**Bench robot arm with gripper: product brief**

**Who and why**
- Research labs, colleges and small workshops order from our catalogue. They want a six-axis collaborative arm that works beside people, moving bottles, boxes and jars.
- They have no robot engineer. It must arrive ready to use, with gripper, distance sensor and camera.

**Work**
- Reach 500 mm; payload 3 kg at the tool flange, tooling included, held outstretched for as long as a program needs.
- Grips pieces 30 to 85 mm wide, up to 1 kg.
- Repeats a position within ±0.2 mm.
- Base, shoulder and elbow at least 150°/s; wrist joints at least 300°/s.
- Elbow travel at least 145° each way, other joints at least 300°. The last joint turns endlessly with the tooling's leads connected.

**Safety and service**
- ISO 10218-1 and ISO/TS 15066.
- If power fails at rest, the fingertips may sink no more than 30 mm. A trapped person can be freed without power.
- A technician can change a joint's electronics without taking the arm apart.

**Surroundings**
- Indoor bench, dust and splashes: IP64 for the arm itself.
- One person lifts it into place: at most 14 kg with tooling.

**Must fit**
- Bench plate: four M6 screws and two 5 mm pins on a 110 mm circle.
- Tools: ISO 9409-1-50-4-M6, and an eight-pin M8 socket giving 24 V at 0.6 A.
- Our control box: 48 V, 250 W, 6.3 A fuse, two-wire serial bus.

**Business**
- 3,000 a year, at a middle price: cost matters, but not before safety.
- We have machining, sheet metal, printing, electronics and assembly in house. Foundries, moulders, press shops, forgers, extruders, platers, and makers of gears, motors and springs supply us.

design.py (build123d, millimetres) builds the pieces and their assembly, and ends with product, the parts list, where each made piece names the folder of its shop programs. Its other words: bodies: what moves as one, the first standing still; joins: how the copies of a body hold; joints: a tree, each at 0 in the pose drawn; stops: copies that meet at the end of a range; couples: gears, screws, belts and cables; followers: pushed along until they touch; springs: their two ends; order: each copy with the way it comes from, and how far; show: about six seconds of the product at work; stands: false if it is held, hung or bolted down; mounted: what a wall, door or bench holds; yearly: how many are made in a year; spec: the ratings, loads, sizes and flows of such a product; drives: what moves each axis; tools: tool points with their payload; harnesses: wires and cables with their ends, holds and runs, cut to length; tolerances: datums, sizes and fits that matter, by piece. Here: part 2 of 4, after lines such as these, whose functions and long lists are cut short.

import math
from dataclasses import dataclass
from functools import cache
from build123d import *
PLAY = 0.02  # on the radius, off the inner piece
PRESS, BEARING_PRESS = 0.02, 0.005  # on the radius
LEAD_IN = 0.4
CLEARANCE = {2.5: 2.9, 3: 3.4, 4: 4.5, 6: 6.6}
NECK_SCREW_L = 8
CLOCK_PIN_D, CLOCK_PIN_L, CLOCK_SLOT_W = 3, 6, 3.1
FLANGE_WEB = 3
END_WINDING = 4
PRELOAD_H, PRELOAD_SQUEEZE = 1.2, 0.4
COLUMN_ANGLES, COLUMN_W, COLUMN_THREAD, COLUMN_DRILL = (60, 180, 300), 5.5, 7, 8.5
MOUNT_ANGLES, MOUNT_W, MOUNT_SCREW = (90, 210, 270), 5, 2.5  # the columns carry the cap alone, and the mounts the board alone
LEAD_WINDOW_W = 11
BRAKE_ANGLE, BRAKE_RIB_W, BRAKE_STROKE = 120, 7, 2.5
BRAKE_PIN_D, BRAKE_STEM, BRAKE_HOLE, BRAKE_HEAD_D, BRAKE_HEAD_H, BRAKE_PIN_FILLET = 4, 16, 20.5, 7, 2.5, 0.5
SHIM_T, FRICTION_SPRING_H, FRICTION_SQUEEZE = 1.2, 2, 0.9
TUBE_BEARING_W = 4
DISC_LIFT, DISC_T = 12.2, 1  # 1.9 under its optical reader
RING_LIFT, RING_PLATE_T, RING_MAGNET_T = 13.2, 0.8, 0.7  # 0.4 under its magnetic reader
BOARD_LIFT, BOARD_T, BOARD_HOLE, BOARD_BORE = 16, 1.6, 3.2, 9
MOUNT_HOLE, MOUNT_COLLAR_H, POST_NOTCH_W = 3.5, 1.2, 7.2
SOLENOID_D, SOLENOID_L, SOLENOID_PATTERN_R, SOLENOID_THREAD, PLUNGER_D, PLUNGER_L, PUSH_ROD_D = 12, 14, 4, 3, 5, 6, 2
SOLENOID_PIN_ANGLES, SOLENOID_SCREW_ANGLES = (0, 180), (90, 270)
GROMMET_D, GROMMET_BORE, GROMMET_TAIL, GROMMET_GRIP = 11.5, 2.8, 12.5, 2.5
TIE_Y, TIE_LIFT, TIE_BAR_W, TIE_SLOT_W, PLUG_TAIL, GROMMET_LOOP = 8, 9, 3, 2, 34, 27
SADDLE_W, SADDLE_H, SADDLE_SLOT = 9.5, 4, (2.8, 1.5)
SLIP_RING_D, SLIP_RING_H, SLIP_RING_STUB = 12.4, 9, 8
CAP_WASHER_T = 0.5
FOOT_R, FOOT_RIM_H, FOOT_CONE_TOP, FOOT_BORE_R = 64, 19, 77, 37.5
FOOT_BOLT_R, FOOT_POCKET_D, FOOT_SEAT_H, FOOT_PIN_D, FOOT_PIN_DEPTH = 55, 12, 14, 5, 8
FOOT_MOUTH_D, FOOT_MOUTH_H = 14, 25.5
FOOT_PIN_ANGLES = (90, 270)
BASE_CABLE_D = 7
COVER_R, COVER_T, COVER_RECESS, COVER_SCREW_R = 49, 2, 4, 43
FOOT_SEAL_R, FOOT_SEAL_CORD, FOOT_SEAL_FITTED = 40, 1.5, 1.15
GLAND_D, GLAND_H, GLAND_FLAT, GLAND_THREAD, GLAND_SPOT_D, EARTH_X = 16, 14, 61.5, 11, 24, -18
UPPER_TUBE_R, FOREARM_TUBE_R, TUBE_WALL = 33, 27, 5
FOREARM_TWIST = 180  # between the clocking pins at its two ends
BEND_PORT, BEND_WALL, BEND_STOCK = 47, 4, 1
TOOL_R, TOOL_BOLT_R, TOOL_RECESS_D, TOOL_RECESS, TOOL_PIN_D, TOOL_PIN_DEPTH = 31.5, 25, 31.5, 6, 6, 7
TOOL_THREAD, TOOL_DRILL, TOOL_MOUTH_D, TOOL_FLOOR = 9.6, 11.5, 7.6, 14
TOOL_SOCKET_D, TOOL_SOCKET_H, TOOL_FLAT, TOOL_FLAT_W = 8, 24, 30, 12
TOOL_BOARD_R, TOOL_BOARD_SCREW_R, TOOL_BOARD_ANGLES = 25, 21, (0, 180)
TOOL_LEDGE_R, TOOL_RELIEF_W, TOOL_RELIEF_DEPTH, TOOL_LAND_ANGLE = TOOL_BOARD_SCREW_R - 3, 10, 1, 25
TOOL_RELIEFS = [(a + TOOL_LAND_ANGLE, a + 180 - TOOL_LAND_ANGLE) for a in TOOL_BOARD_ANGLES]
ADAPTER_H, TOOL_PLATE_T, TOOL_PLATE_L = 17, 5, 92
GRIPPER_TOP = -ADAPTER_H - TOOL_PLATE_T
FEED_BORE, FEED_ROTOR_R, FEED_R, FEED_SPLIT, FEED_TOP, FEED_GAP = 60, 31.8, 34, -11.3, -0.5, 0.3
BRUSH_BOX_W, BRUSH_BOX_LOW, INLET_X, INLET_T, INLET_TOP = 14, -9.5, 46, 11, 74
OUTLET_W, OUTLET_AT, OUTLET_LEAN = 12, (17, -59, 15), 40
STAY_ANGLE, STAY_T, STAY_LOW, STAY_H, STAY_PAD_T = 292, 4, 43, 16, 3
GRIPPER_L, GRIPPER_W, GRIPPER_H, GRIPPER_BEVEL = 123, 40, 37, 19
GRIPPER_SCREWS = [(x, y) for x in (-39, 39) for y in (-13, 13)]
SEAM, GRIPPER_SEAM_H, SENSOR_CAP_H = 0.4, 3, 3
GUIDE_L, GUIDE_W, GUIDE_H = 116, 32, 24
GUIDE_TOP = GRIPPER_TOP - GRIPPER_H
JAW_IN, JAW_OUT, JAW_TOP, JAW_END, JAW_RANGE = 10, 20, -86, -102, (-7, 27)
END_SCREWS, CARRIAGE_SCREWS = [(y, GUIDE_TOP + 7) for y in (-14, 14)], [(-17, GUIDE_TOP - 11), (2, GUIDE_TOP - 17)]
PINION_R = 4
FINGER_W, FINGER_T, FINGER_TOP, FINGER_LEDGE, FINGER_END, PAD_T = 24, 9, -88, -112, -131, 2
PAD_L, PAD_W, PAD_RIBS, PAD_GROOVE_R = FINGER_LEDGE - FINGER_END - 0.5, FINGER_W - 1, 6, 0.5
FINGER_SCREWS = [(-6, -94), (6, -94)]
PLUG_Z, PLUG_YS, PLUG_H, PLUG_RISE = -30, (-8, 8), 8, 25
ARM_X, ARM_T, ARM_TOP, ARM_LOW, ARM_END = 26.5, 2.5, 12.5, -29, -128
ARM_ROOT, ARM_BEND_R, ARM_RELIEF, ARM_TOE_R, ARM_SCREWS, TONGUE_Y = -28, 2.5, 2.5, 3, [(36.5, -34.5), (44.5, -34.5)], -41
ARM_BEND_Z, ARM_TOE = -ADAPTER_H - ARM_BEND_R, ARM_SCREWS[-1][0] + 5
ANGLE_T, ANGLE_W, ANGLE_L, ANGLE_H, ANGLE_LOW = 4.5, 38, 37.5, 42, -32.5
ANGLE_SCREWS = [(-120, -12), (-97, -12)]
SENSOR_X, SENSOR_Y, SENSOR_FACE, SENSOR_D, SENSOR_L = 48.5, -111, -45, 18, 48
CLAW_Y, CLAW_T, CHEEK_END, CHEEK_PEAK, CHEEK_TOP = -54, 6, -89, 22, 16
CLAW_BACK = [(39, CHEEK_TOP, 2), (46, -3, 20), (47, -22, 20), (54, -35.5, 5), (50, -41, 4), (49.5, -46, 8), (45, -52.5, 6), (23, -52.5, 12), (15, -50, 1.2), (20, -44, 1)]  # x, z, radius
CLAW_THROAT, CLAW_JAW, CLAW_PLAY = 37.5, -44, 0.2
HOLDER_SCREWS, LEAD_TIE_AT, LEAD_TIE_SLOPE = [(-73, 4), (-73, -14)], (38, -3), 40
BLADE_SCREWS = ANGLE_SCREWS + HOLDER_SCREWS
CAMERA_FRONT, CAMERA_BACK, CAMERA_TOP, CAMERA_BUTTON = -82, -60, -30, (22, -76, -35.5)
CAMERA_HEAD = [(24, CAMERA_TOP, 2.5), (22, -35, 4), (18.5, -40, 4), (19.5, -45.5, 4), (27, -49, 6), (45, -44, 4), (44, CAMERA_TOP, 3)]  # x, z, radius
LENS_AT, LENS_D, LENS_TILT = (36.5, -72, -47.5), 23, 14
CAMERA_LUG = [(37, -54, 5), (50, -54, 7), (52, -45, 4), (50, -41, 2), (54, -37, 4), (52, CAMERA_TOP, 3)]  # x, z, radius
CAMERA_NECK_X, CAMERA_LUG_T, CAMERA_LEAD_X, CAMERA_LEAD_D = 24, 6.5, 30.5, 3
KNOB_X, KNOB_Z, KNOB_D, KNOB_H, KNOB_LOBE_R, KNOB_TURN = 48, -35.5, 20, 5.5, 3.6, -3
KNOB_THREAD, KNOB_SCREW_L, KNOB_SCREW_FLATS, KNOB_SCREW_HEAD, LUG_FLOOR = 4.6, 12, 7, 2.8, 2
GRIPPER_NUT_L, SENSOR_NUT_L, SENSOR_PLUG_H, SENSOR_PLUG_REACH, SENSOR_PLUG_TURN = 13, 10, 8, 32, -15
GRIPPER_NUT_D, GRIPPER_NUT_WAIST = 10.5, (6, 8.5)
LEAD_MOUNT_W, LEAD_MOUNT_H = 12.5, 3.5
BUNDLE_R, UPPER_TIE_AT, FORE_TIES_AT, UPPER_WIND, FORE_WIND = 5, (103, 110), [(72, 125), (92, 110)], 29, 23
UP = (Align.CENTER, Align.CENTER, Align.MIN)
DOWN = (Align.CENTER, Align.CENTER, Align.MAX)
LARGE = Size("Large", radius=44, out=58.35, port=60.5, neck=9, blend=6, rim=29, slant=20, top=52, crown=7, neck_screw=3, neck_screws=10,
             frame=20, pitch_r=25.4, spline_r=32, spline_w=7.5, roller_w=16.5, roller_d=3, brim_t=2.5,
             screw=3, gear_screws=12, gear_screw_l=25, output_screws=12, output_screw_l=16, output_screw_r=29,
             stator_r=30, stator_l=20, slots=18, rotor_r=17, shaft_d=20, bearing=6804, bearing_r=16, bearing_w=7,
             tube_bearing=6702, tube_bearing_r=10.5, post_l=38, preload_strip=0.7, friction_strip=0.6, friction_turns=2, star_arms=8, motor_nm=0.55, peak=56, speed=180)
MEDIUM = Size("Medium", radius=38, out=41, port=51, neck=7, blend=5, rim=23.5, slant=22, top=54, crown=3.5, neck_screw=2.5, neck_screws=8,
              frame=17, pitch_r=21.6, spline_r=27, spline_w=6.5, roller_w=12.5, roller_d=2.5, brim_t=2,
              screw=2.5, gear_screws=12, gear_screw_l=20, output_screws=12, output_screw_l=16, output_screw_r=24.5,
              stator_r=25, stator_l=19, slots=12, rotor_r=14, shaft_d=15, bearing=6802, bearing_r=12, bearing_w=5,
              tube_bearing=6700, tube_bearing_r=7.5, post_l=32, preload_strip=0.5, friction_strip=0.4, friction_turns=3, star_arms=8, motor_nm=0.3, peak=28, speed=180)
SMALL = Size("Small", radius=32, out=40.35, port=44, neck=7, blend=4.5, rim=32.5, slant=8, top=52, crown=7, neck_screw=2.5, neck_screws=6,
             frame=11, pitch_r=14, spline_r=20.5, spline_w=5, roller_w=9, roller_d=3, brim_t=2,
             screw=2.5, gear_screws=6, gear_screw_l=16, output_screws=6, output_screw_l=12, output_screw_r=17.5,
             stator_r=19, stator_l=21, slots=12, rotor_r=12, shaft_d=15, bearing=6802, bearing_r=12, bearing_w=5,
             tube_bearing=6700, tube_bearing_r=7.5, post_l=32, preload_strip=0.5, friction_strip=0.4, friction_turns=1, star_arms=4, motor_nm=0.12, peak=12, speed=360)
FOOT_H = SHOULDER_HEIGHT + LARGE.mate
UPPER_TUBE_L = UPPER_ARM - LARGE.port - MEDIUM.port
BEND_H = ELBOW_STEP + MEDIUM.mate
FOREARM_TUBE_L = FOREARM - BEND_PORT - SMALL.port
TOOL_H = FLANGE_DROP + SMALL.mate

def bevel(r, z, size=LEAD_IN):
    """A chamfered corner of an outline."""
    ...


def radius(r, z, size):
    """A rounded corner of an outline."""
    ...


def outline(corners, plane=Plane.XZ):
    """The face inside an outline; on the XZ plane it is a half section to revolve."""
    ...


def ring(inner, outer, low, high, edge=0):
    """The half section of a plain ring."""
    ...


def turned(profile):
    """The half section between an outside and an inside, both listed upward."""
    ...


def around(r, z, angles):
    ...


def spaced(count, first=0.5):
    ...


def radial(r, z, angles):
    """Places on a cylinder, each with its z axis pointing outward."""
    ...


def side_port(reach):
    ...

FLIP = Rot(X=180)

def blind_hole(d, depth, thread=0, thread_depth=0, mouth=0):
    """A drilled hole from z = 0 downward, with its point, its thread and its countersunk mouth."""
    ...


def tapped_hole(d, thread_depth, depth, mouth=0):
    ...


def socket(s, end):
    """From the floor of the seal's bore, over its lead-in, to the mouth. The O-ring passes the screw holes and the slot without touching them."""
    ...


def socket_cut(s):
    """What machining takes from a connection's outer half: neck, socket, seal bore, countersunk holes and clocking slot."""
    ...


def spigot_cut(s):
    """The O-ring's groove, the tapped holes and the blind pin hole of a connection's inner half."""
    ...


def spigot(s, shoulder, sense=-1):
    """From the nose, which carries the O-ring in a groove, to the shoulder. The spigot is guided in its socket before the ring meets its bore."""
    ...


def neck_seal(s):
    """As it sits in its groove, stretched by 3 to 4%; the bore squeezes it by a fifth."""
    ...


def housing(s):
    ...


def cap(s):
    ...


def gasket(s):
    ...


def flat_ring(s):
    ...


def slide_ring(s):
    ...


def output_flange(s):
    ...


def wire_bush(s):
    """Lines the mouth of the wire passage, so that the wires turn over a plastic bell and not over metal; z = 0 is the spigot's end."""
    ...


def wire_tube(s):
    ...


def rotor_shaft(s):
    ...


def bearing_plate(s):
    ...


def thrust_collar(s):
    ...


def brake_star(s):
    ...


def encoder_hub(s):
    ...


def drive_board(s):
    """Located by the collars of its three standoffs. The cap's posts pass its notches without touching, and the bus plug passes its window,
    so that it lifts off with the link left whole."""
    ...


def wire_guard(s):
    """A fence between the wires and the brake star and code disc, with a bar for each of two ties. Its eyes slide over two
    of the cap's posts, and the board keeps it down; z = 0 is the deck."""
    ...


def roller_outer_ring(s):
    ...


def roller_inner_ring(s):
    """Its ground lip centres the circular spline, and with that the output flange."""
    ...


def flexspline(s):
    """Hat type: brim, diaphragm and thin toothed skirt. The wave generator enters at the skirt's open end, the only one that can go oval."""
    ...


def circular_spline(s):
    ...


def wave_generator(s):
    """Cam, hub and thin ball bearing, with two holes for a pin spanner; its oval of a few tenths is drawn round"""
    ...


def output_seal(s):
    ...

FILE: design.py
def stator(s):
    """Laminated yoke, one coil a tooth, and the block where the three leads leave, which fits the housing's window only."""
    bore, yoke = s.rotor_r + 0.5, s.stator_r - 2.4
    low, high = s.stator_low + END_WINDING, s.stator_top - END_WINDING
    spread = math.tan(math.pi / s.slots)
    coil = [(bore, 0.4 - bore * spread), (yoke + 0.2, 0.4 - yoke * spread), (yoke + 0.2, yoke * spread - 0.4), (bore, bore * spread - 0.4)]
    with BuildPart() as part:
        revolve(ring(yoke, s.stator_r - PLAY, low, high), Axis.Z)
        extrude([Rot(Z=a) * outline(coil, Plane.XY.offset(s.stator_low)) for a in spaced(s.slots, 0)], s.stator_l, dir=(0, 0, 1))
        with Locations((yoke - 0.8, 0, s.stator_top)):
            Box(1.6, 6.5, 3.5, align=UP)
        key = math.degrees(math.asin((LEAD_WINDOW_W / 2 - 0.2) / s.stator_r))
        revolve(Rot(Z=-key) * ring(yoke - 0.5, s.stator_r - 0.1, high, high + 3), Axis.Z, 2 * key)
    return part.part


def magnet_rotor(s):
    low, high = s.magnet_low, s.stator_top - END_WINDING + 1
    with BuildPart() as part:
        revolve(ring(s.shaft_r + 1.3, s.rotor_r, low, high), Axis.Z)
        with Locations(around(s.rotor_r, low, spaced(s.slots - 2))):  # gaps between the poles
            Box(2.4, 0.8, high - low, align=UP, mode=Mode.SUBTRACT)
    return part.part


def ball_race(bore, outer, width, gap):
    """The line between a ball bearing's rings, with a ridge for its balls"""
    r, middle = bore + 0.32 * (outer - bore) + gap, width / 2
    return [(r, 0), (r, middle - 0.8), (r + 0.5, middle), (r, middle + 0.8), (r, width)]


def bearing_inner_ring(bore, outer, width, edge=0.3):
    with BuildPart() as part:
        revolve(outline([bevel(bore, 0, edge), *ball_race(bore, outer, width, 0), bevel(bore, width, edge)]), Axis.Z)
    return part.part


def bearing_outer_ring(bore, outer, width, edge=0.3):
    """All ball bearings have rubber seals on both sides, which shut the gear's grease in."""
    with BuildPart() as part:
        revolve(outline([*ball_race(bore, outer, width, 0.03), bevel(outer, width, edge), bevel(outer, 0, edge)]), Axis.Z)
    return part.part


def wave_spring(inner, outer, fitted, strip, squeeze, waves=3):
    """Waves at their free height, which reach into each of their seats by half of the squeeze."""
    preload = squeeze / 2
    swing = (fitted - strip) / 2 + preload
    edges = [Edge.make_spline([Vector(r * math.cos(a), r * math.sin(a), swing * (1 + math.cos(waves * a)) - preload)
                               for a in map(math.radians, spaced(8 * waves, 0))], periodic=True) for r in (inner, outer)]
    with BuildPart() as part:
        add(Solid.extrude(Face.make_surface_from_curves(*edges), (0, 0, strip)))
    return part.part


def preload_spring(s):
    """About 60 N, which is more than the wave generator's thrust at peak torque."""
    return wave_spring(s.bearing_r - 2, s.bearing_r - 0.3, PRELOAD_H, s.preload_strip, PRELOAD_SQUEEZE)


def friction_spring(s):
    """451, 305 or 102 N; the nested turns are drawn as one. Only the star's two faces have MoS2 paste, so that shim and spring stay with the hub.
    With its friction of 0.05 to 0.10 the joint slips at 69 to 138, 38 to 75 or 12.5 to 25 N m. A shim of 1 to 1.4 is chosen on the test stand, and sets
    80 to 110, 45 to 60 or 15 to 20 N m: over 1.5 times the rated torque, and under the gear's momentary limit of 147, 108 or 25 N m."""
    return wave_spring(s.clutch_r + 0.3, s.shim_r - 0.1, FRICTION_SPRING_H, s.friction_turns * s.friction_strip, FRICTION_SQUEEZE)


def friction_shim(s):
    with BuildPart() as part:
        revolve(ring(s.clutch_r + 0.05, s.shim_r, 0, SHIM_T), Axis.Z)
    return part.part


def motor_encoder_ring(s):
    """A reflective code disc without magnets, so that neither encoder disturbs the other."""
    with BuildPart() as part:
        revolve(ring(s.disc_bore_r, s.disc_r, DISC_LIFT, DISC_LIFT + DISC_T, 0.2), Axis.Z)
    return part.part


def output_encoder_ring(s):
    """Two magnetic tracks of 32 and 31 pole pairs on a steel plate, with two holes for the pin spanner that turns the wire tube."""
    face = RING_LIFT + RING_PLATE_T
    with BuildPart() as part:
        revolve(ring(s.tube_r + PLAY, s.ring_r, RING_LIFT, face, 0.15), Axis.Z)
        revolve(ring(s.shaft_r + 0.2, s.ring_r - 0.15, face, face + RING_MAGNET_T), Axis.Z)
        with Locations(around(s.tube_r + 1.8, face, (0, 180))):
            Hole(0.75)
    return part.part


def make_brake_solenoid():
    """Screwed onto the drive board, whose top is z = 0. Its 100 ohm coil gets the full 48 V for 50 ms and starts the stroke with 0.9 N;
    then a fifth of that voltage holds with 1.9 N."""
    guide, roof = PUSH_ROD_D / 2 + 0.03, SOLENOID_L - 1.5
    with BuildPart() as part:
        revolve(outline([(guide, 0), (SOLENOID_D / 2, 0), bevel(SOLENOID_D / 2, SOLENOID_L, 0.8), (guide, SOLENOID_L)]), Axis.Z)
        revolve(ring(0, PLUNGER_D / 2 + 0.1, roof - BRAKE_STROKE - PLUNGER_L - 0.2, roof), Axis.Z, mode=Mode.SUBTRACT)
        with Locations(around(SOLENOID_PATTERN_R, 0, SOLENOID_SCREW_ANGLES)):
            Cylinder(1, SOLENOID_THREAD, align=UP, mode=Mode.SUBTRACT)
        with Locations(around(SOLENOID_PATTERN_R, 0, SOLENOID_PIN_ANGLES)):
            Cylinder(0.4, BOARD_T + 1, align=DOWN)
    return part.part


def make_brake_plunger():
    """Drawn powered. Its rod only bears on the brake pin's head, so that the two need not be in line. Its tail stands 4 proud
    of the solenoid when braked: with the cap off, a finger on it frees the joint."""
    tip, top = BRAKE_HEAD_H - BOARD_LIFT - BOARD_T, SOLENOID_L - 1.5 - BRAKE_STROKE
    with BuildPart() as part:
        revolve(ring(0, PUSH_ROD_D / 2, tip, SOLENOID_L + 4 - BRAKE_STROKE, 0.3), Axis.Z)
        revolve(ring(0, PLUNGER_D / 2, top - PLUNGER_L, top), Axis.Z)
    return part.part


def make_wire_grommet():
    """Closes round the bus and snaps into the board's middle, whose underside is z = 0. Only its tip grips, close under the cap, so that the wires
    twist over the module's whole height and no twist reaches the plug."""
    bore, waist, rim, top = GROMMET_BORE / 2, BOARD_BORE / 2, GROMMET_D / 2, BOARD_T + GROMMET_TAIL
    with BuildPart() as part:
        revolve(outline([bevel(waist - 1.5, -1), (rim, -1), (rim, 0), (waist, 0), (waist, BOARD_T), (rim, BOARD_T), (rim, BOARD_T + 0.6), (waist, BOARD_T + 2),
                         (bore + 1.8, top), bevel(bore, top), (bore, top - GROMMET_GRIP), (bore + 0.7, top - GROMMET_GRIP - 0.7)]), Axis.Z)
    return part.part


def tie_saddle_place(s):
    """On the floor of the output flange's recess, with x along the wires."""
    return Pos(s.tube_r + 5 + SADDLE_W / 2, 0, s.spline_end - FLANGE_WEB) * Rot(Z=90) * FLIP


def tie_mount(width, height):
    with BuildPart() as part:
        Box(width, width, 1, align=UP)
        Box(width - 3, 3, height, align=UP)
        with Locations((0, 0, 1)):
            Box(SADDLE_SLOT[0], width, SADDLE_SLOT[1], align=UP, mode=Mode.SUBTRACT)
    return part.part


def make_slip_ring_body():
    with BuildPart() as part:
        revolve(outline([(3.05, 0), (SLIP_RING_D / 2, 0), bevel(SLIP_RING_D / 2, SLIP_RING_H), (0, SLIP_RING_H), (0, SLIP_RING_H - 2), (3.05, SLIP_RING_H - 2)]), Axis.Z)
    return part.part


def make_slip_ring_rotor():
    with BuildPart() as part:
        revolve(outline([(0, -SLIP_RING_STUB), (3, -SLIP_RING_STUB), (3, SLIP_RING_H - 2.3), (0, SLIP_RING_H - 2.3)]), Axis.Z)
    return part.part


# ---------------------------------------------------------------- foot, tubes, bend and tool flange

def foot_profile():
    s, shoulder = LARGE, FOOT_H - LARGE.neck
    outside = [bevel(FOOT_R, 0, 0.6), radius(FOOT_R, FOOT_RIM_H, 10), radius(s.radius, FOOT_CONE_TOP, 15), (s.radius, shoulder),
               (s.neck_r, shoulder), (s.neck_r, FOOT_H)]
    inside = [bevel(COVER_R + 0.3, 0), (COVER_R + 0.3, COVER_RECESS), (FOOT_SEAL_R, COVER_RECESS), (FOOT_SEAL_R, COVER_RECESS + FOOT_SEAL_FITTED),
              (FOOT_BORE_R, COVER_RECESS + FOOT_SEAL_FITTED), (FOOT_BORE_R, FOOT_H - s.nose_depth), *socket(s, FOOT_H)]
    return outside, inside


def make_foot():
    with BuildPart() as part:
        revolve(turned(foot_profile()), Axis.Z)
        add(Pos(Z=FOOT_H) * socket_cut(LARGE), mode=Mode.SUBTRACT)
        with Locations(around(FOOT_BOLT_R, FOOT_H, spaced(4))):
            CounterBoreHole(CLEARANCE[6] / 2, FOOT_POCKET_D / 2, FOOT_H - FOOT_SEAT_H)
            Hole(FOOT_MOUTH_D / 2, FOOT_H - FOOT_MOUTH_H)
        with Locations([p * FLIP for p in around(FOOT_BOLT_R, 0, FOOT_PIN_ANGLES)]):
            add(blind_hole(FOOT_PIN_D, FOOT_PIN_DEPTH), mode=Mode.SUBTRACT)
        with Locations([p * FLIP for p in around(COVER_SCREW_R, COVER_RECESS, spaced(4))]):
            add(tapped_hole(3, COLUMN_THREAD, COLUMN_DRILL), mode=Mode.SUBTRACT)
        with Locations(radial(GLAND_FLAT, GLAND_H, [0])):  # spot face and M16 x 1.5 thread of the cable gland
            Cylinder(GLAND_SPOT_D / 2, 3, align=UP, mode=Mode.SUBTRACT)
            add(blind_hole(GLAND_D - 1.5, GLAND_FLAT - FOOT_BORE_R + 2, GLAND_D, GLAND_THREAD), mode=Mode.SUBTRACT)
    return part.part


def make_foot_cover():
    with BuildPart() as part:
        Cylinder(COVER_R, COVER_T, align=UP)
        with Locations(*around(COVER_SCREW_R, 0, spaced(4)), (EARTH_X, 0)):
            Hole(CLEARANCE[3] / 2)
    return part.part


def tube_profile(lower, upper, r, length):
    """A tube that flares to a shoulder and a spigot at each end; z = 0 is the lower shoulder."""
    bore = r - TUBE_WALL
    land, flare = (4, 11) if lower is LARGE else (2, 5)
    outside = [*spigot(lower, 0), (lower.port_r, 0), radius(lower.port_r, land, 2), radius(r, land + flare, 5), radius(r, length - 7, 5),
               radius(upper.port_r, length - 2, 2), (upper.port_r, length), *spigot(upper, length, 1)[::-1]]
    mouth = lower.socket_r - 5
    inside = [bevel(mouth, -lower.spigot_l), (mouth, land), (bore, land + 7)] if mouth > bore else [bevel(bore, -lower.spigot_l)]
    return outside, inside + [bevel(bore, length + upper.spigot_l)]


UPPER_TUBE = LARGE, MEDIUM, UPPER_TUBE_R, UPPER_TUBE_L
FOREARM_TUBE = SMALL, SMALL, FOREARM_TUBE_R, FOREARM_TUBE_L


def arm_tube(lower, upper, r, length, twist=0):
    with BuildPart() as part:
        revolve(turned(tube_profile(lower, upper, r, length)), Axis.Z)
        add(spigot_cut(lower), mode=Mode.SUBTRACT)
        add(Pos(Z=length) * Rot(Z=twist) * FLIP * spigot_cut(upper), mode=Mode.SUBTRACT)
    return part.part


BEND_NECKS = (MEDIUM, Pos(Z=BEND_H)), (SMALL, side_port(BEND_PORT))


@cache
def bend_body(end_wall=0, wall=0, past=0):
    """The quarter turn from the elbow's size down to the forearm's, with both necks; with walls, the room inside it."""
    rise, reach = BEND_H - MEDIUM.neck, BEND_PORT - SMALL.neck
    with BuildPart() as body:
        for angle in range(0, 91, 15):
            a = math.radians(angle)
            r = MEDIUM.port_r + (SMALL.port_r - MEDIUM.port_r) * math.sin(a) ** 2
            with BuildSketch(Plane((reach * (1 - math.cos(a)), 0, rise * (1 - math.sin(a))), x_dir=(math.cos(a), 0, math.sin(a)), z_dir=(math.sin(a), 0, -math.cos(a)))):
                Circle(r - end_wall + (end_wall - wall) * math.sin(2 * a))
        loft()
        for s, neck in BEND_NECKS:
            with Locations(neck * Pos(Z=past)):
                Cylinder(s.port_r - end_wall, s.neck + past, align=DOWN)
    return body.part


def bend_room(past):
    """With a land for the seal's bore behind each socket"""
    with BuildPart() as room:
        add(bend_body(SMALL.port_r - SMALL.throat_r + 0.3, BEND_WALL, past))
        for s, neck in BEND_NECKS:
            land, end = s.nose_r - 1.5 * BEND_STOCK, -s.nose_depth - BEND_STOCK
            with BuildPart(mode=Mode.PRIVATE) as collar:
                revolve(outline([(land, 0.5 - s.neck), (s.socket_r, 3 - s.neck), (s.port_r - 2, 3 - s.neck), (s.port_r - 2, end - 4), (land, end)]), Axis.Z)
            add(neck * collar.part, mode=Mode.SUBTRACT)
    return room.part


def make_elbow_bend():
    with BuildPart() as part:
        add(bend_body())
        add(bend_room(1), mode=Mode.SUBTRACT)
        for s, neck in BEND_NECKS:
            add(neck * socket_cut(s), mode=Mode.SUBTRACT)
    return part.part


def tool_flange_profile():
    s, shoulder, room = SMALL, TOOL_H - SMALL.neck, SMALL.throat_r
    outside = [bevel(TOOL_R, 0, 0.8), (TOOL_R, shoulder), (s.neck_r, shoulder), (s.neck_r, TOOL_H)]
    inside = [(0, TOOL_FLOOR - 3), (TOOL_LEDGE_R, TOOL_FLOOR - 3), (TOOL_LEDGE_R, TOOL_FLOOR), (room, TOOL_FLOOR),
              (room, TOOL_H - s.nose_depth), *socket(s, TOOL_H)]
    recess = [bevel(TOOL_RECESS_D / 2, 0), (TOOL_RECESS_D / 2, TOOL_RECESS), (0, TOOL_RECESS)]
    return outside, inside, recess


def make_tool_flange():
    outside, inside, recess = tool_flange_profile()
    with BuildPart() as part:
        revolve(turned((outside, recess + inside)), Axis.Z)
        add(Pos(Z=TOOL_H) * socket_cut(SMALL), mode=Mode.SUBTRACT)
        with Locations([p * FLIP for p in around(TOOL_BOLT_R, 0, spaced(4))]):
            add(tapped_hole(6, TOOL_THREAD, TOOL_DRILL, TOOL_MOUTH_D), mode=Mode.SUBTRACT)
        add(Pos(0, TOOL_BOLT_R) * FLIP * blind_hole(TOOL_PIN_D, TOOL_PIN_DEPTH, mouth=TOOL_PIN_D + 2 * LEAD_IN), mode=Mode.SUBTRACT)
        with Locations(around(TOOL_BOARD_SCREW_R, TOOL_FLOOR, TOOL_BOARD_ANGLES)):
            add(tapped_hole(3, COLUMN_THREAD, COLUMN_DRILL), mode=Mode.SUBTRACT)
        with BuildSketch(Plane.XY.offset(TOOL_FLOOR)):  # the board lies on its bare rim and two lands, with air under its vias
            for start, end in TOOL_RELIEFS:
                SlotArc(Edge.make_circle(TOOL_LEDGE_R, start_angle=start, end_angle=end), TOOL_RELIEF_W)
        extrude(amount=-TOOL_RELIEF_DEPTH, mode=Mode.SUBTRACT)
        with Locations(radial(TOOL_FLAT, TOOL_SOCKET_H, [90])):  # flat and M8 x 1 thread of the tool socket
            Box(TOOL_FLAT_W, 30, 3, align=UP, mode=Mode.SUBTRACT)
            Cylinder(TOOL_SOCKET_D / 2, 7, align=DOWN, mode=Mode.SUBTRACT)
    return part.part


def make_tool_board():
    with BuildPart() as part:
        Cylinder(TOOL_BOARD_R, BOARD_T, align=UP)
        with Locations(around(TOOL_BOARD_SCREW_R, 0, TOOL_BOARD_ANGLES)):
            Hole(BOARD_HOLE / 2)
    return part.part


def make_tool_socket():
    """M8, eight pins, IEC 61076-2-104."""
    with BuildPart() as part:
        revolve(outline([(0, -5), (4, -5), (4, 0), (5, 0), bevel(5, 2, 0.3), (4, 2), bevel(4, 9), (2.8, 9), (2.8, 3), (0, 3)]), Axis.Z)
        with Locations((0, 0, 3), *around(1.8, 3, spaced(7))):
            Box(0.5, 0.5, 4.5, align=UP)
    return part.part


def make_cable_gland():
    with BuildPart() as part:
        revolve(outline([(0, -8), (GLAND_D / 2, -8), (GLAND_D / 2, 0), (7.6, 0), (7.6, 5.5), (10.6, 5.5), (10.6, 19), (7.6, 25), (0, 25)]), Axis.Z)
        with BuildSketch():
            RegularPolygon(9.5, 6, major_radius=False)
        extrude(amount=3.5)
        Hole(BASE_CABLE_D / 2)
    return part.part


# ---------------------------------------------------------------- gripper, fingers, sensor and camera

def tool_adapter_profile():
    spigot, seat = TOOL_RECESS_D / 2 - PLAY, FEED_BORE / 2 - PLAY
    return [bevel(seat, -ADAPTER_H), bevel(seat, 0), (spigot, 0), bevel(spigot, 4)], [(10, -ADAPTER_H), (10, 4)]


def make_tool_adapter():
    with BuildPart() as part:
        revolve(turned(tool_adapter_profile()), Axis.Z)
        with Locations(around(TOOL_BOLT_R, 0, spaced(4))):
            Hole(CLEARANCE[6] / 2)
        add(Pos(0, TOOL_BOLT_R) * blind_hole(TOOL_PIN_D, TOOL_PIN_DEPTH), mode=Mode.SUBTRACT)
    return part.part


def outlet_place():
    """Where the rotor's four leads leave it, with z along them."""
    return Pos(*OUTLET_AT) * Rot(Y=OUTLET_LEAN)


def make_feed_through_rotor():
    """The drum of rings, and an arm that takes its leads out under the brush box and up to their outlet."""
    x, y, z = OUTLET_AT
    with BuildPart() as part:
        with Locations((x, y, -ADAPTER_H)):
            Box(OUTLET_W, OUTLET_W, ADAPTER_H + z + OUTLET_W, align=UP)
        split(bisect_by=Plane(outlet_place()), keep=Keep.BOTTOM)
        fillet(part.edges().filter_by(Axis.Y).group_by(Axis.Z)[-1], 1)
        with Locations((x, y / 2, -ADAPTER_H)):
            Box(OUTLET_W, -y, ADAPTER_H + FEED_SPLIT, align=UP)
        revolve(ring(0, FEED_ROTOR_R, -ADAPTER_H, FEED_TOP), Axis.Z)
        Hole(FEED_BORE / 2)
    return part.part


def stay_screw_place():
    return Pos(INLET_X - 2, -BRUSH_BOX_W / 2, STAY_LOW + STAY_H / 2) * Rot(X=90)


def make_feed_through_stator():
    """The shell, the brush box on its +x side, and a rigid neck that takes its leads up clear of the turning tool."""
    with BuildPart() as part:
        with Locations((INLET_X / 2, 0, BRUSH_BOX_LOW)):
            Box(INLET_X, BRUSH_BOX_W, FEED_TOP - BRUSH_BOX_LOW, align=UP)
        revolve(ring(0, FEED_R, FEED_SPLIT + FEED_GAP, FEED_TOP, LEAD_IN), Axis.Z)
        Hole(FEED_ROTOR_R + FEED_GAP)
        with BuildSketch(Pos(INLET_X, 0, BRUSH_BOX_LOW)):
            RectangleRounded(INLET_T, BRUSH_BOX_W, 1.5)
        extrude(amount=INLET_TOP - BRUSH_BOX_LOW)
        with Locations(stay_screw_place()):
            Cylinder(1.5, 4.5, align=DOWN, mode=Mode.SUBTRACT)
    return part.part


def make_stator_stay():
    """Bonded to the last wrist's barrel, it keeps the feed-through's stator from turning."""
    side, pad, end = -BRUSH_BOX_W / 2, SMALL.radius + STAY_PAD_T, INLET_X + INLET_T / 2 - 2
    with BuildPart() as part:
        with BuildSketch(Plane.XY.offset(STAY_LOW)):
            Circle(pad)
            with Locations((pad, side)):
                Rectangle(pad, 1.5 * BRUSH_BOX_W, mode=Mode.INTERSECT)
            add(outline([(0, side), (end, side), (end, side - STAY_T), (0, side - STAY_T)], Plane.XY))
            Circle(SMALL.radius + 0.05, mode=Mode.SUBTRACT)
        extrude(amount=STAY_H, dir=(0, 0, 1))
        fillet(part.edges().filter_by(Axis.Z).filter_by(lambda edge: abs(edge.center().Y) > 1), 1)
        with Locations(stay_screw_place()):
            Hole(CLEARANCE[3] / 2)
    return part.part


def gripper_plate_outline():
    x, y, tongue = TOOL_PLATE_L / 2, GRIPPER_W / 2, ARM_X + ARM_BEND_R
    return [radius(-x, -y, 4), radius(-24, -27, 6), radius(tongue, -27, 2), radius(tongue, TONGUE_Y, 2), radius(ARM_TOE, TONGUE_Y, 3),
            radius(ARM_TOE, ARM_ROOT, 4), radius(x, -y, 4), radius(x, y, 4), radius(24, 27, 6), radius(-24, 27, 6), radius(-x, y, 4)]


def make_gripper_plate():
    with BuildPart() as part:
        extrude(outline(gripper_plate_outline(), Plane.XY), TOOL_PLATE_T, dir=(0, 0, 1))
        with Locations([p * FLIP for p in around(TOOL_BOLT_R, 0, spaced(4))]):
            CounterSinkHole(CLEARANCE[6] / 2, 1.12 * 6, counter_sink_angle=90)
        with Locations(GRIPPER_SCREWS):
            Hole(CLEARANCE[4] / 2)
        with Locations(ARM_SCREWS):
            Hole(2)
    return part.part


def flush_head(d):
    """What outlines the sunk head of a bought unit's own screw: the gap round it, and its socket."""
    with BuildPart() as cut:
        with BuildSketch():
            Circle(d / 2 + SEAM)
            Circle(d / 2, mode=Mode.SUBTRACT)
            RegularPolygon(d / 4, 6)
        extrude(amount=-0.8)
    return cut.part


def make_gripper_housing():
    x = GRIPPER_L / 2
    with BuildPart() as part:
        extrude(outline([(-x, GUIDE_TOP), (x, GUIDE_TOP), (x, GRIPPER_TOP), bevel(-x, GRIPPER_TOP, GRIPPER_BEVEL)]), GRIPPER_W / 2, both=True)
        chamfer(part.edges(), 0.8)
        with BuildSketch(Plane.XY.offset(GUIDE_TOP + GRIPPER_SEAM_H)):  # between case and floor
            Rectangle(GRIPPER_L + 1, GRIPPER_W + 1)
            RectangleRounded(GRIPPER_L - 2 * SEAM, GRIPPER_W - 2 * SEAM, 1, mode=Mode.SUBTRACT)
        extrude(amount=SEAM, mode=Mode.SUBTRACT)
        with Locations([Pos(x, y, z) * Rot(Y=90) for y, z in END_SCREWS]):
            add(flush_head(3.8), mode=Mode.SUBTRACT)
        with Locations([Pos(x, y, PLUG_Z) * Rot(Y=90) for y in PLUG_YS]):  # M8 sockets for supply and network
            Cylinder(5, 2, align=UP)
            Cylinder(4, 9, align=UP)
        with Locations([(sx, sy, GRIPPER_TOP) for sx, sy in GRIPPER_SCREWS]):
            Hole(2, 9)
    return part.part


def make_gripper_guide():
    """The rail and belt under their steel band, and the end plate."""
    with BuildPart() as part:
        with BuildSketch(Plane.XY.offset(GUIDE_TOP)):
            RectangleRounded(GUIDE_L, GUIDE_W, 10)
        extrude(amount=-GUIDE_H)
        with BuildSketch(Plane.XY.offset(GUIDE_TOP - GUIDE_H)):
            RectangleRounded(GUIDE_L + 2, GUIDE_W + 2, 4)
        extrude(amount=1.5)
        with Locations((0, 0, GUIDE_TOP)):  # the jaws reach their gearing through this slot
            Box(72, GUIDE_W, 2.2, align=DOWN, mode=Mode.SUBTRACT)
            Hole(2, 10)
    return part.part


def make_gripper_pinion():
    """The gearbox's output, which moves the jaws against each other"""
    top = GUIDE_TOP - 0.05
    with BuildPart() as part:
        revolve(outline([(0, top - 9), (2 - PLAY, top - 9), (2 - PLAY, top - 2.1), (PINION_R, top - 2.1), (PINION_R, top), (0, top)]), Axis.Z)
    return part.part


def make_gripper_port_cover():
    with BuildPart() as part:
        with BuildSketch(Plane.XZ.offset(GRIPPER_W / 2)):
            with Locations((16, GUIDE_TOP + 6)):
                RectangleRounded(30, 8, 2.5)
        extrude(amount=2)
        with Locations([Pos(x, -GRIPPER_W / 2 - 2, GUIDE_TOP + 7) * Rot(X=90) for x in (4, 28)]):
            Cylinder(1.3, 0.5, align=UP)
    return part.part

def make_gripper_jaw():
    """A carriage on one face of the guide, cranked down to the finger's seat."""
    face, rack, top, low = GUIDE_W / 2 + 0.05, PINION_R + 0.03, GUIDE_TOP - 0.1, GUIDE_TOP - GUIDE_H
    with BuildPart() as part:
        extrude(outline([(-20, top), (7, top), (JAW_OUT, low), (JAW_OUT, JAW_END), (JAW_IN, JAW_END), (JAW_IN, JAW_TOP), (6, low), (-20, low)],
                        Plane.XZ.offset(face)), 4, dir=(0, -1, 0))
        extrude(outline([(JAW_IN, JAW_END), (JAW_OUT, JAW_END), (JAW_OUT, JAW_TOP), (JAW_IN, JAW_TOP)], Plane.XZ.offset(face)),
                face + FINGER_W / 2, dir=(0, 1, 0))
        extrude(outline([(-20, -face), (7, -face), (7, -rack), (-28, -rack), (-28, -10), (-20, -10)], Plane.XY.offset(top)), 2, dir=(0, 0, -1))
        with Locations((0, 0, low + 0.75)):  # runs on the end plate's edge
            Box(GUIDE_L, GUIDE_W + 2.1, 1.6, mode=Mode.SUBTRACT)
        with Locations([Pos(JAW_OUT, y, z) * Rot(Y=90) for y, z in FINGER_SCREWS]):
            Hole(1.5, JAW_OUT - JAW_IN)
        with Locations([Pos(x, -face - 4, z) * Rot(X=90) for x, z in CARRIAGE_SCREWS]):
            add(flush_head(3), mode=Mode.SUBTRACT)
    return part.part


def make_finger():
    back, ledge = JAW_OUT + FINGER_T, JAW_IN - 2
    with BuildPart() as part:
        extrude(outline([(JAW_OUT, FINGER_TOP), (back, FINGER_TOP), (back, FINGER_END), (JAW_OUT + PAD_T, FINGER_END), (JAW_OUT + PAD_T, FINGER_LEDGE),
                         (ledge, FINGER_LEDGE), (ledge, JAW_END - 0.3), (JAW_OUT, JAW_END - 0.3)]), FINGER_W / 2, both=True)
        fillet(part.edges().filter_by(Axis.Z).group_by(Axis.X)[-1], 1.5)
        with Locations([Pos(back, y, z) * Rot(Y=90) for y, z in FINGER_SCREWS]):
            CounterBoreHole(CLEARANCE[3] / 2, 3.2, 3.5, FINGER_T)
    return part.part


def make_finger_pad():
    """Ribbed across its gripping face."""
    with BuildPart() as part:
        with BuildSketch():
            RectangleRounded(PAD_L, PAD_W, 1)
        extrude(amount=PAD_T)
        with GridLocations(PAD_L / PAD_RIBS, 0, PAD_RIBS - 1, 1):
            Cylinder(PAD_GROOVE_R, PAD_W, rotation=(90, 0, 0), mode=Mode.SUBTRACT)
    return part.part


def sensor_arm_blade():
    """The blade's corners as (y, z), from the bend round to the relief beside it."""
    back, floor = CLAW_Y + CLAW_T - 1, ARM_BEND_Z - ARM_RELIEF
    return [(ARM_ROOT, ARM_BEND_Z), radius(ARM_ROOT, ARM_LOW, 2), radius(ARM_END, ARM_LOW, 1), radius(ARM_END, ARM_TOP, 1), radius(back, ARM_TOP, 2),
            radius(back, floor, 3), radius(TONGUE_Y, floor, 3), (TONGUE_Y, ARM_BEND_Z)]


def make_sensor_arm():
    """A blade of sheet that carries the sensor's angle and the camera's holder. Its foot, bent onto the gripper plate, passes under the brush box."""
    low, root = -ADAPTER_H, ARM_BEND_Z
    foot = [(ARM_X, root), radius(ARM_X, low, ARM_BEND_R), (ARM_TOE, low), (ARM_TOE, low + ARM_T), radius(ARM_X - ARM_T, low + ARM_T, ARM_BEND_R + ARM_T), (ARM_X - ARM_T, root)]
    with BuildPart() as part:
        extrude(outline(sensor_arm_blade(), Plane.YZ.offset(ARM_X)), ARM_T, dir=(-1, 0, 0))
        extrude(outline(foot, Plane.XZ.offset(-ARM_ROOT)), ARM_ROOT - TONGUE_Y, dir=(0, -1, 0))
        fillet(part.edges().filter_by(Axis.Z).group_by(Axis.X)[-1], ARM_TOE_R)
        with Locations([(x, y, low + ARM_T) for x, y in ARM_SCREWS]):
            Hole(CLEARANCE[4] / 2)
        with Locations([Pos(ARM_X, y, z) * Rot(Y=90) for y, z in BLADE_SCREWS]):
            Hole(CLEARANCE[4] / 2, ARM_T)
    return part.part


def lead_tie_place():
    """On the back of the claw, with x along the camera's lead."""
    return Pos(LEAD_TIE_AT[0], CLAW_Y + CLAW_T, LEAD_TIE_AT[1]) * Rot(Y=-LEAD_TIE_SLOPE)


def make_camera_holder():
    """A peaked cheek on the sensor arm, and a claw that reaches round the camera's neck. The camera's lead is tied to the bar between its two slots."""
    back, roof = CLAW_Y + CLAW_T, CAMERA_TOP + CLAW_PLAY
    cheek = [(back, ARM_LOW), (back, CHEEK_TOP), radius(CHEEK_END + 12, CHEEK_TOP, 10), radius(CHEEK_END, CHEEK_PEAK, 1), radius(CHEEK_END, ARM_LOW, 3)]
    claw = [(ARM_X, CHEEK_TOP), *(radius(*corner) for corner in CLAW_BACK), radius(CLAW_THROAT, CLAW_JAW, 5), radius(CLAW_THROAT, roof, 2), (ARM_X, roof)]
    with BuildPart() as part:
        extrude(outline(cheek, Plane.YZ.offset(ARM_X)), ANGLE_T, dir=(1, 0, 0))
        split(bisect_by=Plane((ARM_X + 1, 0, CHEEK_PEAK), z_dir=(CHEEK_PEAK - CHEEK_TOP - 0.5, 0, ANGLE_T - 1)), keep=Keep.BOTTOM)
        extrude(outline(claw, Plane.XZ.offset(-CLAW_Y)), CLAW_T, dir=(0, 1, 0))
        with Locations([lead_tie_place() * Pos(Z=side * (TIE_BAR_W + TIE_SLOT_W) / 2) for side in (-1, 1)]):
            Box(4, 2 * CLAW_T, TIE_SLOT_W, mode=Mode.SUBTRACT)
        with Locations([Pos(ARM_X, y, z) * Rot(Y=90) for y, z in HOLDER_SCREWS]):
            Hole(CLEARANCE[4] / 2)
        with Locations(Pos(KNOB_X, CLAW_Y, KNOB_Z) * Rot(X=90)):
            Hole(CLEARANCE[4] / 2)
    return part.part


def make_sensor_angle():
    with BuildPart() as part:
        extrude(outline([(ARM_END, ANGLE_LOW), (ARM_END + ANGLE_W, ANGLE_LOW), radius(ARM_END + ANGLE_W, ANGLE_LOW + 24, 6),
                         radius(ARM_END + 24, ANGLE_LOW + ANGLE_H, 6), radius(ARM_END, ANGLE_LOW + ANGLE_H, 6)], Plane.YZ.offset(ARM_X)), ANGLE_T, dir=(1, 0, 0))
        extrude(outline([(ARM_X, ARM_END), radius(ARM_X + ANGLE_L, ARM_END, 2), radius(ARM_X + ANGLE_L, ARM_END + ANGLE_W, 2), (ARM_X, ARM_END + ANGLE_W)],
                        Plane.XY.offset(ANGLE_LOW)), ANGLE_T, dir=(0, 0, 1))
        with Locations((SENSOR_X, SENSOR_Y, ANGLE_LOW)):
            Hole(SENSOR_D / 2 + 0.25)
        with Locations([Pos(ARM_X, y, z) * Rot(Y=90) for y, z in ANGLE_SCREWS]):
            Hole(CLEARANCE[4] / 2)
    return part.part


def make_ultrasonic_sensor():
    """M18 x 1 barrel with an M12 connector; z = 0 is the sounding face."""
    r = SENSOR_D / 2
    with BuildPart() as part:
        revolve(outline([(0, 0.6), (6, 0.6), (6, 0), bevel(r, 0, 0.8), (r, SENSOR_L - 8), (6.5, SENSOR_L - 4), (6.5, SENSOR_L), (6, SENSOR_L),
                         (6, SENSOR_L + 8), (0, SENSOR_L + 8)]), Axis.Z)
        for seam in (SENSOR_CAP_H, SENSOR_L - 8 - SEAM):  # behind the face's cap, and before the connector's
            revolve(ring(r - SEAM, r + 1, seam, seam + SEAM), Axis.Z, mode=Mode.SUBTRACT)
    return part.part


def knob_screw_place():
    return Pos(KNOB_X, CLAW_Y + CLAW_T + LUG_FLOOR, KNOB_Z) * Rot(X=-90)


def make_camera():
    """Its head has a snapshot button, and a hooded lens that looks down in front of the fingers. Its neck lies in the holder's claw,
    and the star knob draws its lug against the claw's back by a screw in a hexagon pocket."""
    r, back, throat, low = LENS_D / 2, CLAW_Y + CLAW_T, CLAW_THROAT - CLAW_PLAY, CLAW_JAW + CLAW_PLAY
    neck = [radius(CAMERA_NECK_X, CAMERA_TOP, 2), radius(CAMERA_NECK_X, low, 5), radius(throat, low, 5), radius(throat, CAMERA_TOP, 2)]
    lug = [*neck[:2], *(radius(*corner) for corner in CAMERA_LUG)]
    with BuildPart() as lens:
        revolve(outline([(0, 8), (r - 2, 8), (r, 3.5), radius(r, 0, 1), (r - 2.5, 0), (r - 4.5, 1), radius(3, 0.3, 8), (0, 0.3)]), Axis.Z)
    with BuildPart() as part:
        extrude(outline([radius(*corner) for corner in CAMERA_HEAD], Plane.XZ.offset(-CAMERA_FRONT)), CAMERA_BACK - CAMERA_FRONT, dir=(0, 1, 0))
        fillet(part.faces().sort_by(Axis.Y)[0].edges(), 2)
        with Locations(Pos(*LENS_AT) * Rot(X=-LENS_TILT)):
            Cylinder(r - 1.5, 6, mode=Mode.SUBTRACT)
            add(lens.part)
        add(Pos(*CAMERA_BUTTON) * Rot(Y=-90) * dowel(4, 4))
        extrude(outline(neck, Plane.XZ.offset(-back)), back - CAMERA_BACK, dir=(0, -1, 0))
        extrude(outline(lug, Plane.XZ.offset(-back)), CAMERA_LUG_T, dir=(0, 1, 0))
        with Locations(knob_screw_place()):
            Hole(CLEARANCE[4] / 2, LUG_FLOOR)
        with BuildSketch(Plane(knob_screw_place())):
            RegularPolygon(KNOB_SCREW_FLATS / 2 + 0.1, 6, major_radius=False)
        extrude(amount=CAMERA_LUG_T, mode=Mode.SUBTRACT)
    return part.part


def make_star_knob():
    """Four lobes, after DIN 6335."""
    with BuildPart() as part:
        with BuildSketch() as star:
            with PolarLocations(0, 2, angular_range=180):
                SlotOverall(KNOB_D, 2 * KNOB_LOBE_R)
            fillet(star.vertices().sort_by_distance((0, 0, 0))[:4], 2.5)
        extrude(amount=KNOB_H)
        fillet(part.faces().sort_by(Axis.Z)[-1].edges(), 1.2)
        Cylinder(2, KNOB_THREAD, align=UP, mode=Mode.SUBTRACT)
    return part.part


def make_knob_screw():
    with BuildPart() as part:
        with BuildSketch():
            RegularPolygon(KNOB_SCREW_FLATS / 2, 6, major_radius=False)
        extrude(amount=KNOB_SCREW_HEAD)
        revolve(outline([(0, -KNOB_SCREW_L), bevel(2, -KNOB_SCREW_L), (2, 0), (0, 0)]), Axis.Z)
    return part.part


def plug_nut(thread, d, length):
    with BuildPart() as part:
        revolve(ring(thread / 2, d / 2, 0, length, 0.3), Axis.Z)
        with PolarLocations(d / 2, 12):  # grip flutes
            Box(0.5, 0.8, length * 0.6, align=UP, mode=Mode.SUBTRACT)
    return part.part


def make_gripper_plug_nut():
    """With a waist between its fluted grip and its plain collar."""
    with BuildPart() as part:
        add(plug_nut(8, GRIPPER_NUT_D, GRIPPER_NUT_L))
        revolve(ring(GRIPPER_NUT_D / 2 - 0.5, GRIPPER_NUT_D, *GRIPPER_NUT_WAIST), Axis.Z, mode=Mode.SUBTRACT)
    return part.part


def angled_plug(d, height, reach, cable_d):
    """The moulded body of an angled plug: z = 0 is the back of its nut, and the cable leaves along x."""
    with BuildPart() as part:
        revolve(outline([(0, 0), bevel(d / 2, 0, 0.6), radius(d / 2, height + d / 2, 3), (0, height + d / 2)]), Axis.Z)
        with Locations(Pos(Z=height) * Rot(Y=90)):
            Cylinder(d / 2 - 1, reach * 0.7, align=UP)
            Cone(d / 2 - 1.3, cable_d / 2 + 1.5, reach, align=UP)
    return part.part


def make_sensor_plug():
    """With three grip ribs on each flank, and a collar where the cable leaves."""
    with BuildPart() as part:
        add(angled_plug(14, SENSOR_PLUG_H, SENSOR_PLUG_REACH, 5))
        with Locations(Pos(Z=SENSOR_PLUG_H) * Rot(Y=90)):
            with Locations(around(5.9, 5, [side + step for side in (90, 270) for step in (-25, 0, 25)])):
                Box(1.2, 1, 14, align=UP)
            with Locations((0, 0, SENSOR_PLUG_REACH - 1)):
                Cylinder(5.2, 2, align=DOWN)
    return part.part


def cable_tie(r, lock_angle):
    """Round a tube and the four leads that lie on its +x side."""
    with BuildPart() as part:
        for grow, mode in ((1, Mode.ADD), (0, Mode.SUBTRACT)):
            lean = math.acos((r - BUNDLE_R) / (r + BUNDLE_R))
            a, b = Vector(math.cos(lean), math.sin(lean)), Vector(math.cos(lean), -math.sin(lean))
            eye = Vector(r + BUNDLE_R, 0)
            with BuildSketch():
                with BuildLine():
                    ThreePointArc(a * (r + grow), (-r - grow, 0), b * (r + grow))
                    Line(b * (r + grow), eye + b * (BUNDLE_R + grow))
                    ThreePointArc(eye + b * (BUNDLE_R + grow), eye + Vector(BUNDLE_R + grow, 0), eye + a * (BUNDLE_R + grow))
                    Line(eye + a * (BUNDLE_R + grow), a * (r + grow))
                make_face()
            extrude(amount=2, both=True, mode=mode)
        with Locations(around(r + 2.8, 0, [lock_angle])):
            Box(4.5, 6, 6)
    return part.part


# ---------------------------------------------------------------- screws, nuts and pins

def socket_screw(d, length, head, top, key):
    """A shank under a head's half section, with a hexagon socket sunk from top."""
    with BuildPart() as part:
        revolve(outline([(0, -length), bevel(d / 2, -length, 0.1 * d), *head, (0, top)]), Axis.Z)
        with BuildSketch(Plane.XY.offset(top)):
            RegularPolygon(key / 2, 6, major_radius=False)
        extrude(amount=-0.4 * d, mode=Mode.SUBTRACT)
    return part.part


def cap_screw(d, length):
    r, key = {2: (1.9, 1.5), 2.5: (2.25, 2), 3: (2.75, 2.5), 4: (3.5, 3)}[d]
    return socket_screw(d, length, [(d / 2, 0), (r, 0), (r, d)], d, key)


def button_screw(d, length):
    return socket_screw(d, length, [(d / 2, 0), (0.95 * d, 0), (0.95 * d, 0.12 * d), (0.75 * d, 0.38 * d), (0.45 * d, 0.55 * d)], 0.55 * d, {3: 2, 4: 2.5}[d])


def countersunk_screw(d, length):
    return socket_screw(d, length, [(d / 2, -0.62 * d), (1.12 * d, 0)], 0, {2.5: 1.5, 3: 2, 6: 4}[d])


def nut(d, flats, height):
    with BuildPart() as part:
        with BuildSketch():
            RegularPolygon(flats / 2, 6, major_radius=False, rotation=30)
            Circle(d / 2, mode=Mode.SUBTRACT)
        extrude(amount=height)
    return part.part


def dowel(d, length):
    with BuildPart() as part:
        revolve(ring(0, d / 2, 0, length, 0.3), Axis.Z)
    return part.part


def make_clock_pin():
    """A slotted spring pin, as it sits in its hole."""
    with BuildPart() as part:
        revolve(ring(CLOCK_PIN_D / 2 - 0.6, CLOCK_PIN_D / 2 + PRESS, 0, CLOCK_PIN_L, 0.2), Axis.Z)
        with Locations((CLOCK_PIN_D / 2, 0, 0)):
            Box(2, 0.2, CLOCK_PIN_L, align=UP, mode=Mode.SUBTRACT)
    return part.part


def make_lock_nut():
    with BuildPart() as part:
        add(nut(4, 7, 3.2))
        revolve(outline([(2, 3.2), (3.3, 3.2), bevel(3.3, 5, 0.5), (2, 5)]), Axis.Z)
    return part.part


def washer(bore, outside, height):
    with BuildPart() as part:
        revolve(ring(bore / 2, outside / 2, 0, height), Axis.Z)
    return part.part


def make_foot_seal():
    with BuildPart() as part:
        Torus(FOOT_SEAL_R - FOOT_SEAL_CORD / 2, FOOT_SEAL_CORD / 2)
    return part.part


def standoff(d, length, collar=0):
    """Male below and female above, where a collar may centre a board."""
    with BuildPart() as part:
        with BuildSketch():
            RegularPolygon(2.5, 6, major_radius=False, rotation=30)
        extrude(amount=length)
        Cylinder(d / 2, 6, align=DOWN)
        if collar:
            revolve(ring(0, MOUNT_HOLE / 2 - PLAY, length - 1, length + collar, 0.2), Axis.Z)
        with Locations((0, 0, length + collar)):
            Hole(d / 2, 8)
    return part.part


# ---------------------------------------------------------------- the pieces in their sizes

def make_large_housing(): return housing(LARGE)
def make_large_cap(): return cap(LARGE)
def make_large_gasket(): return gasket(LARGE)
def make_large_flat_ring(): return flat_ring(LARGE)
def make_large_neck_seal(): return neck_seal(LARGE)
def make_large_wire_guard(): return wire_guard(LARGE)
def make_large_slide_ring(): return slide_ring(LARGE)
def make_large_output_flange(): return output_flange(LARGE)
def make_large_wire_tube(): return wire_tube(LARGE)
def make_large_rotor_shaft(): return rotor_shaft(LARGE)
def make_large_bearing_plate(): return bearing_plate(LARGE)
def make_large_brake_star(): return brake_star(LARGE)
def make_large_friction_spring(): return friction_spring(LARGE)
def make_large_drive_board(): return drive_board(LARGE)
def make_large_roller_outer_ring(): return roller_outer_ring(LARGE)
def make_large_roller_inner_ring(): return roller_inner_ring(LARGE)
def make_large_flexspline(): return flexspline(LARGE)
def make_large_circular_spline(): return circular_spline(LARGE)
def make_large_wave_generator(): return wave_generator(LARGE)
def make_large_output_seal(): return output_seal(LARGE)
def make_large_stator(): return stator(LARGE)
def make_large_magnet_rotor(): return magnet_rotor(LARGE)
def make_large_gear_screw(): return cap_screw(LARGE.screw, LARGE.gear_screw_l)
def make_large_output_screw(): return cap_screw(LARGE.screw, LARGE.output_screw_l)
def make_large_neck_screw(): return countersunk_screw(LARGE.neck_screw, NECK_SCREW_L)


def make_medium_housing(): return housing(MEDIUM)
def make_medium_cap(): return cap(MEDIUM)
def make_medium_gasket(): return gasket(MEDIUM)
def make_medium_flat_ring(): return flat_ring(MEDIUM)
def make_medium_neck_seal(): return neck_seal(MEDIUM)
def make_medium_wire_guard(): return wire_guard(MEDIUM)
def make_medium_slide_ring(): return slide_ring(MEDIUM)
def make_medium_output_flange(): return output_flange(MEDIUM)
def make_medium_wire_tube(): return wire_tube(MEDIUM)
def make_medium_rotor_shaft(): return rotor_shaft(MEDIUM)
def make_medium_bearing_plate(): return bearing_plate(MEDIUM)
def make_medium_brake_star(): return brake_star(MEDIUM)
def make_medium_friction_spring(): return friction_spring(MEDIUM)
def make_medium_drive_board(): return drive_board(MEDIUM)
def make_medium_roller_outer_ring(): return roller_outer_ring(MEDIUM)
def make_medium_roller_inner_ring(): return roller_inner_ring(MEDIUM)
def make_medium_flexspline(): return flexspline(MEDIUM)
def make_medium_circular_spline(): return circular_spline(MEDIUM)
def make_medium_wave_generator(): return wave_generator(MEDIUM)
def make_medium_output_seal(): return output_seal(MEDIUM)
def make_medium_stator(): return stator(MEDIUM)
def make_medium_magnet_rotor(): return magnet_rotor(MEDIUM)
def make_medium_gear_screw(): return cap_screw(MEDIUM.screw, MEDIUM.gear_screw_l)
def make_medium_output_screw(): return cap_screw(MEDIUM.screw, MEDIUM.output_screw_l)
def make_medium_neck_screw(): return countersunk_screw(MEDIUM.neck_screw, NECK_SCREW_L)


def make_small_housing(): return housing(SMALL)
def make_small_cap(): return cap(SMALL)
def make_small_gasket(): return gasket(SMALL)
def make_small_flat_ring(): return flat_ring(SMALL)
def make_small_neck_seal(): return neck_seal(SMALL)
def make_small_wire_guard(): return wire_guard(SMALL)
def make_small_slide_ring(): return slide_ring(SMALL)
def make_small_output_flange(): return output_flange(SMALL)
def make_small_wire_tube(): return wire_tube(SMALL)
def make_small_rotor_shaft(): return rotor_shaft(SMALL)
def make_small_bearing_plate(): return bearing_plate(SMALL)
def make_small_brake_star(): return brake_star(SMALL)
def make_small_friction_spring(): return friction_spring(SMALL)
def make_small_drive_board(): return drive_board(SMALL)
def make_small_roller_outer_ring(): return roller_outer_ring(SMALL)
def make_small_roller_inner_ring(): return roller_inner_ring(SMALL)
def make_small_flexspline(): return flexspline(SMALL)
def make_small_circular_spline(): return circular_spline(SMALL)
def make_small_wave_generator(): return wave_generator(SMALL)
def make_small_output_seal(): return output_seal(SMALL)
def make_small_stator(): return stator(SMALL)
def make_small_magnet_rotor(): return magnet_rotor(SMALL)
def make_small_gear_screw(): return cap_screw(SMALL.screw, SMALL.gear_screw_l)
def make_small_output_screw(): return cap_screw(SMALL.screw, SMALL.output_screw_l)
def make_small_neck_screw(): return countersunk_screw(SMALL.neck_screw, NECK_SCREW_L)


# The medium and small modules both have 15 mm shafts, and share these pieces on them.
def make_thrust_collar_20(): return thrust_collar(LARGE)
def make_encoder_hub_20(): return encoder_hub(LARGE)
def make_wire_bush_20(): return wire_bush(LARGE)
def make_bearing_inner_ring_20(): return bearing_inner_ring(LARGE.shaft_r, LARGE.bearing_r, LARGE.bearing_w)
def make_bearing_outer_ring_20(): return bearing_outer_ring(LARGE.shaft_r, LARGE.bearing_r, LARGE.bearing_w)
def make_tube_bearing_inner_ring_20(): return bearing_inner_ring(LARGE.tube_r, LARGE.tube_bearing_r, TUBE_BEARING_W, 0.2)
def make_tube_bearing_outer_ring_20(): return bearing_outer_ring(LARGE.tube_r, LARGE.tube_bearing_r, TUBE_BEARING_W, 0.2)
def make_preload_spring_20(): return preload_spring(LARGE)
def make_friction_shim_20(): return friction_shim(LARGE)
def make_motor_encoder_ring_20(): return motor_encoder_ring(LARGE)
def make_output_encoder_ring_20(): return output_encoder_ring(LARGE)
def make_thrust_collar_15(): return thrust_collar(SMALL)
def make_encoder_hub_15(): return encoder_hub(SMALL)
def make_wire_bush_15(): return wire_bush(SMALL)
def make_bearing_inner_ring_15(): return bearing_inner_ring(SMALL.shaft_r, SMALL.bearing_r, SMALL.bearing_w)
def make_bearing_outer_ring_15(): return bearing_outer_ring(SMALL.shaft_r, SMALL.bearing_r, SMALL.bearing_w)
def make_tube_bearing_inner_ring_15(): return bearing_inner_ring(SMALL.tube_r, SMALL.tube_bearing_r, TUBE_BEARING_W, 0.2)
def make_tube_bearing_outer_ring_15(): return bearing_outer_ring(SMALL.tube_r, SMALL.tube_bearing_r, TUBE_BEARING_W, 0.2)
def make_preload_spring_15(): return preload_spring(SMALL)
def make_friction_shim_15(): return friction_shim(SMALL)
def make_motor_encoder_ring_15(): return motor_encoder_ring(SMALL)
def make_output_encoder_ring_15(): return output_encoder_ring(SMALL)


def make_upper_arm_tube(): return arm_tube(*UPPER_TUBE)
def make_forearm_tube(): return arm_tube(*FOREARM_TUBE, FOREARM_TWIST)
def make_board_standoff(): return standoff(MOUNT_SCREW, BOARD_LIFT, MOUNT_COLLAR_H)
def make_board_screw(): return cap_screw(MOUNT_SCREW, 6)
def make_cap_post_38(): return standoff(3, LARGE.post_l)
def make_cap_post_32(): return standoff(3, SMALL.post_l)
def make_solenoid_screw(): return cap_screw(2, 4)
def make_cap_screw(): return button_screw(3, 8)
def make_sealing_washer(): return washer(3, 5.8, CAP_WASHER_T)
def make_slip_ring_bush(): return washer(5.8, 7.2, 3)
def make_stay_screw(): return cap_screw(3, 8)
def make_cover_screw(): return button_screw(3, 6)
def make_earth_screw(): return button_screw(3, 8)
def make_earth_nut(): return nut(3, 5.5, 2.4)
def make_tool_pin(): return dowel(TOOL_PIN_D, 12)
def make_adapter_screw(): return countersunk_screw(6, 30)
def make_tooling_screw(): return cap_screw(4, 10)
def make_finger_screw(): return cap_screw(3, 12)
def make_angle_screw(): return button_screw(4, 14)
def make_sensor_nut(): return nut(SENSOR_D, 24, 4)
def make_gripper_plug(): return angled_plug(14, PLUG_H, PLUG_RISE, 6)
def make_sensor_plug_nut(): return plug_nut(12, 14.5, SENSOR_NUT_L)
def make_tie_saddle(): return tie_mount(SADDLE_W, SADDLE_H)
def make_lead_mount(): return tie_mount(LEAD_MOUNT_W, LEAD_MOUNT_H)
def make_upper_arm_tie(): return cable_tie(UPPER_TUBE_R, 215)
def make_forearm_tie(): return cable_tie(FOREARM_TUBE_R, 285)
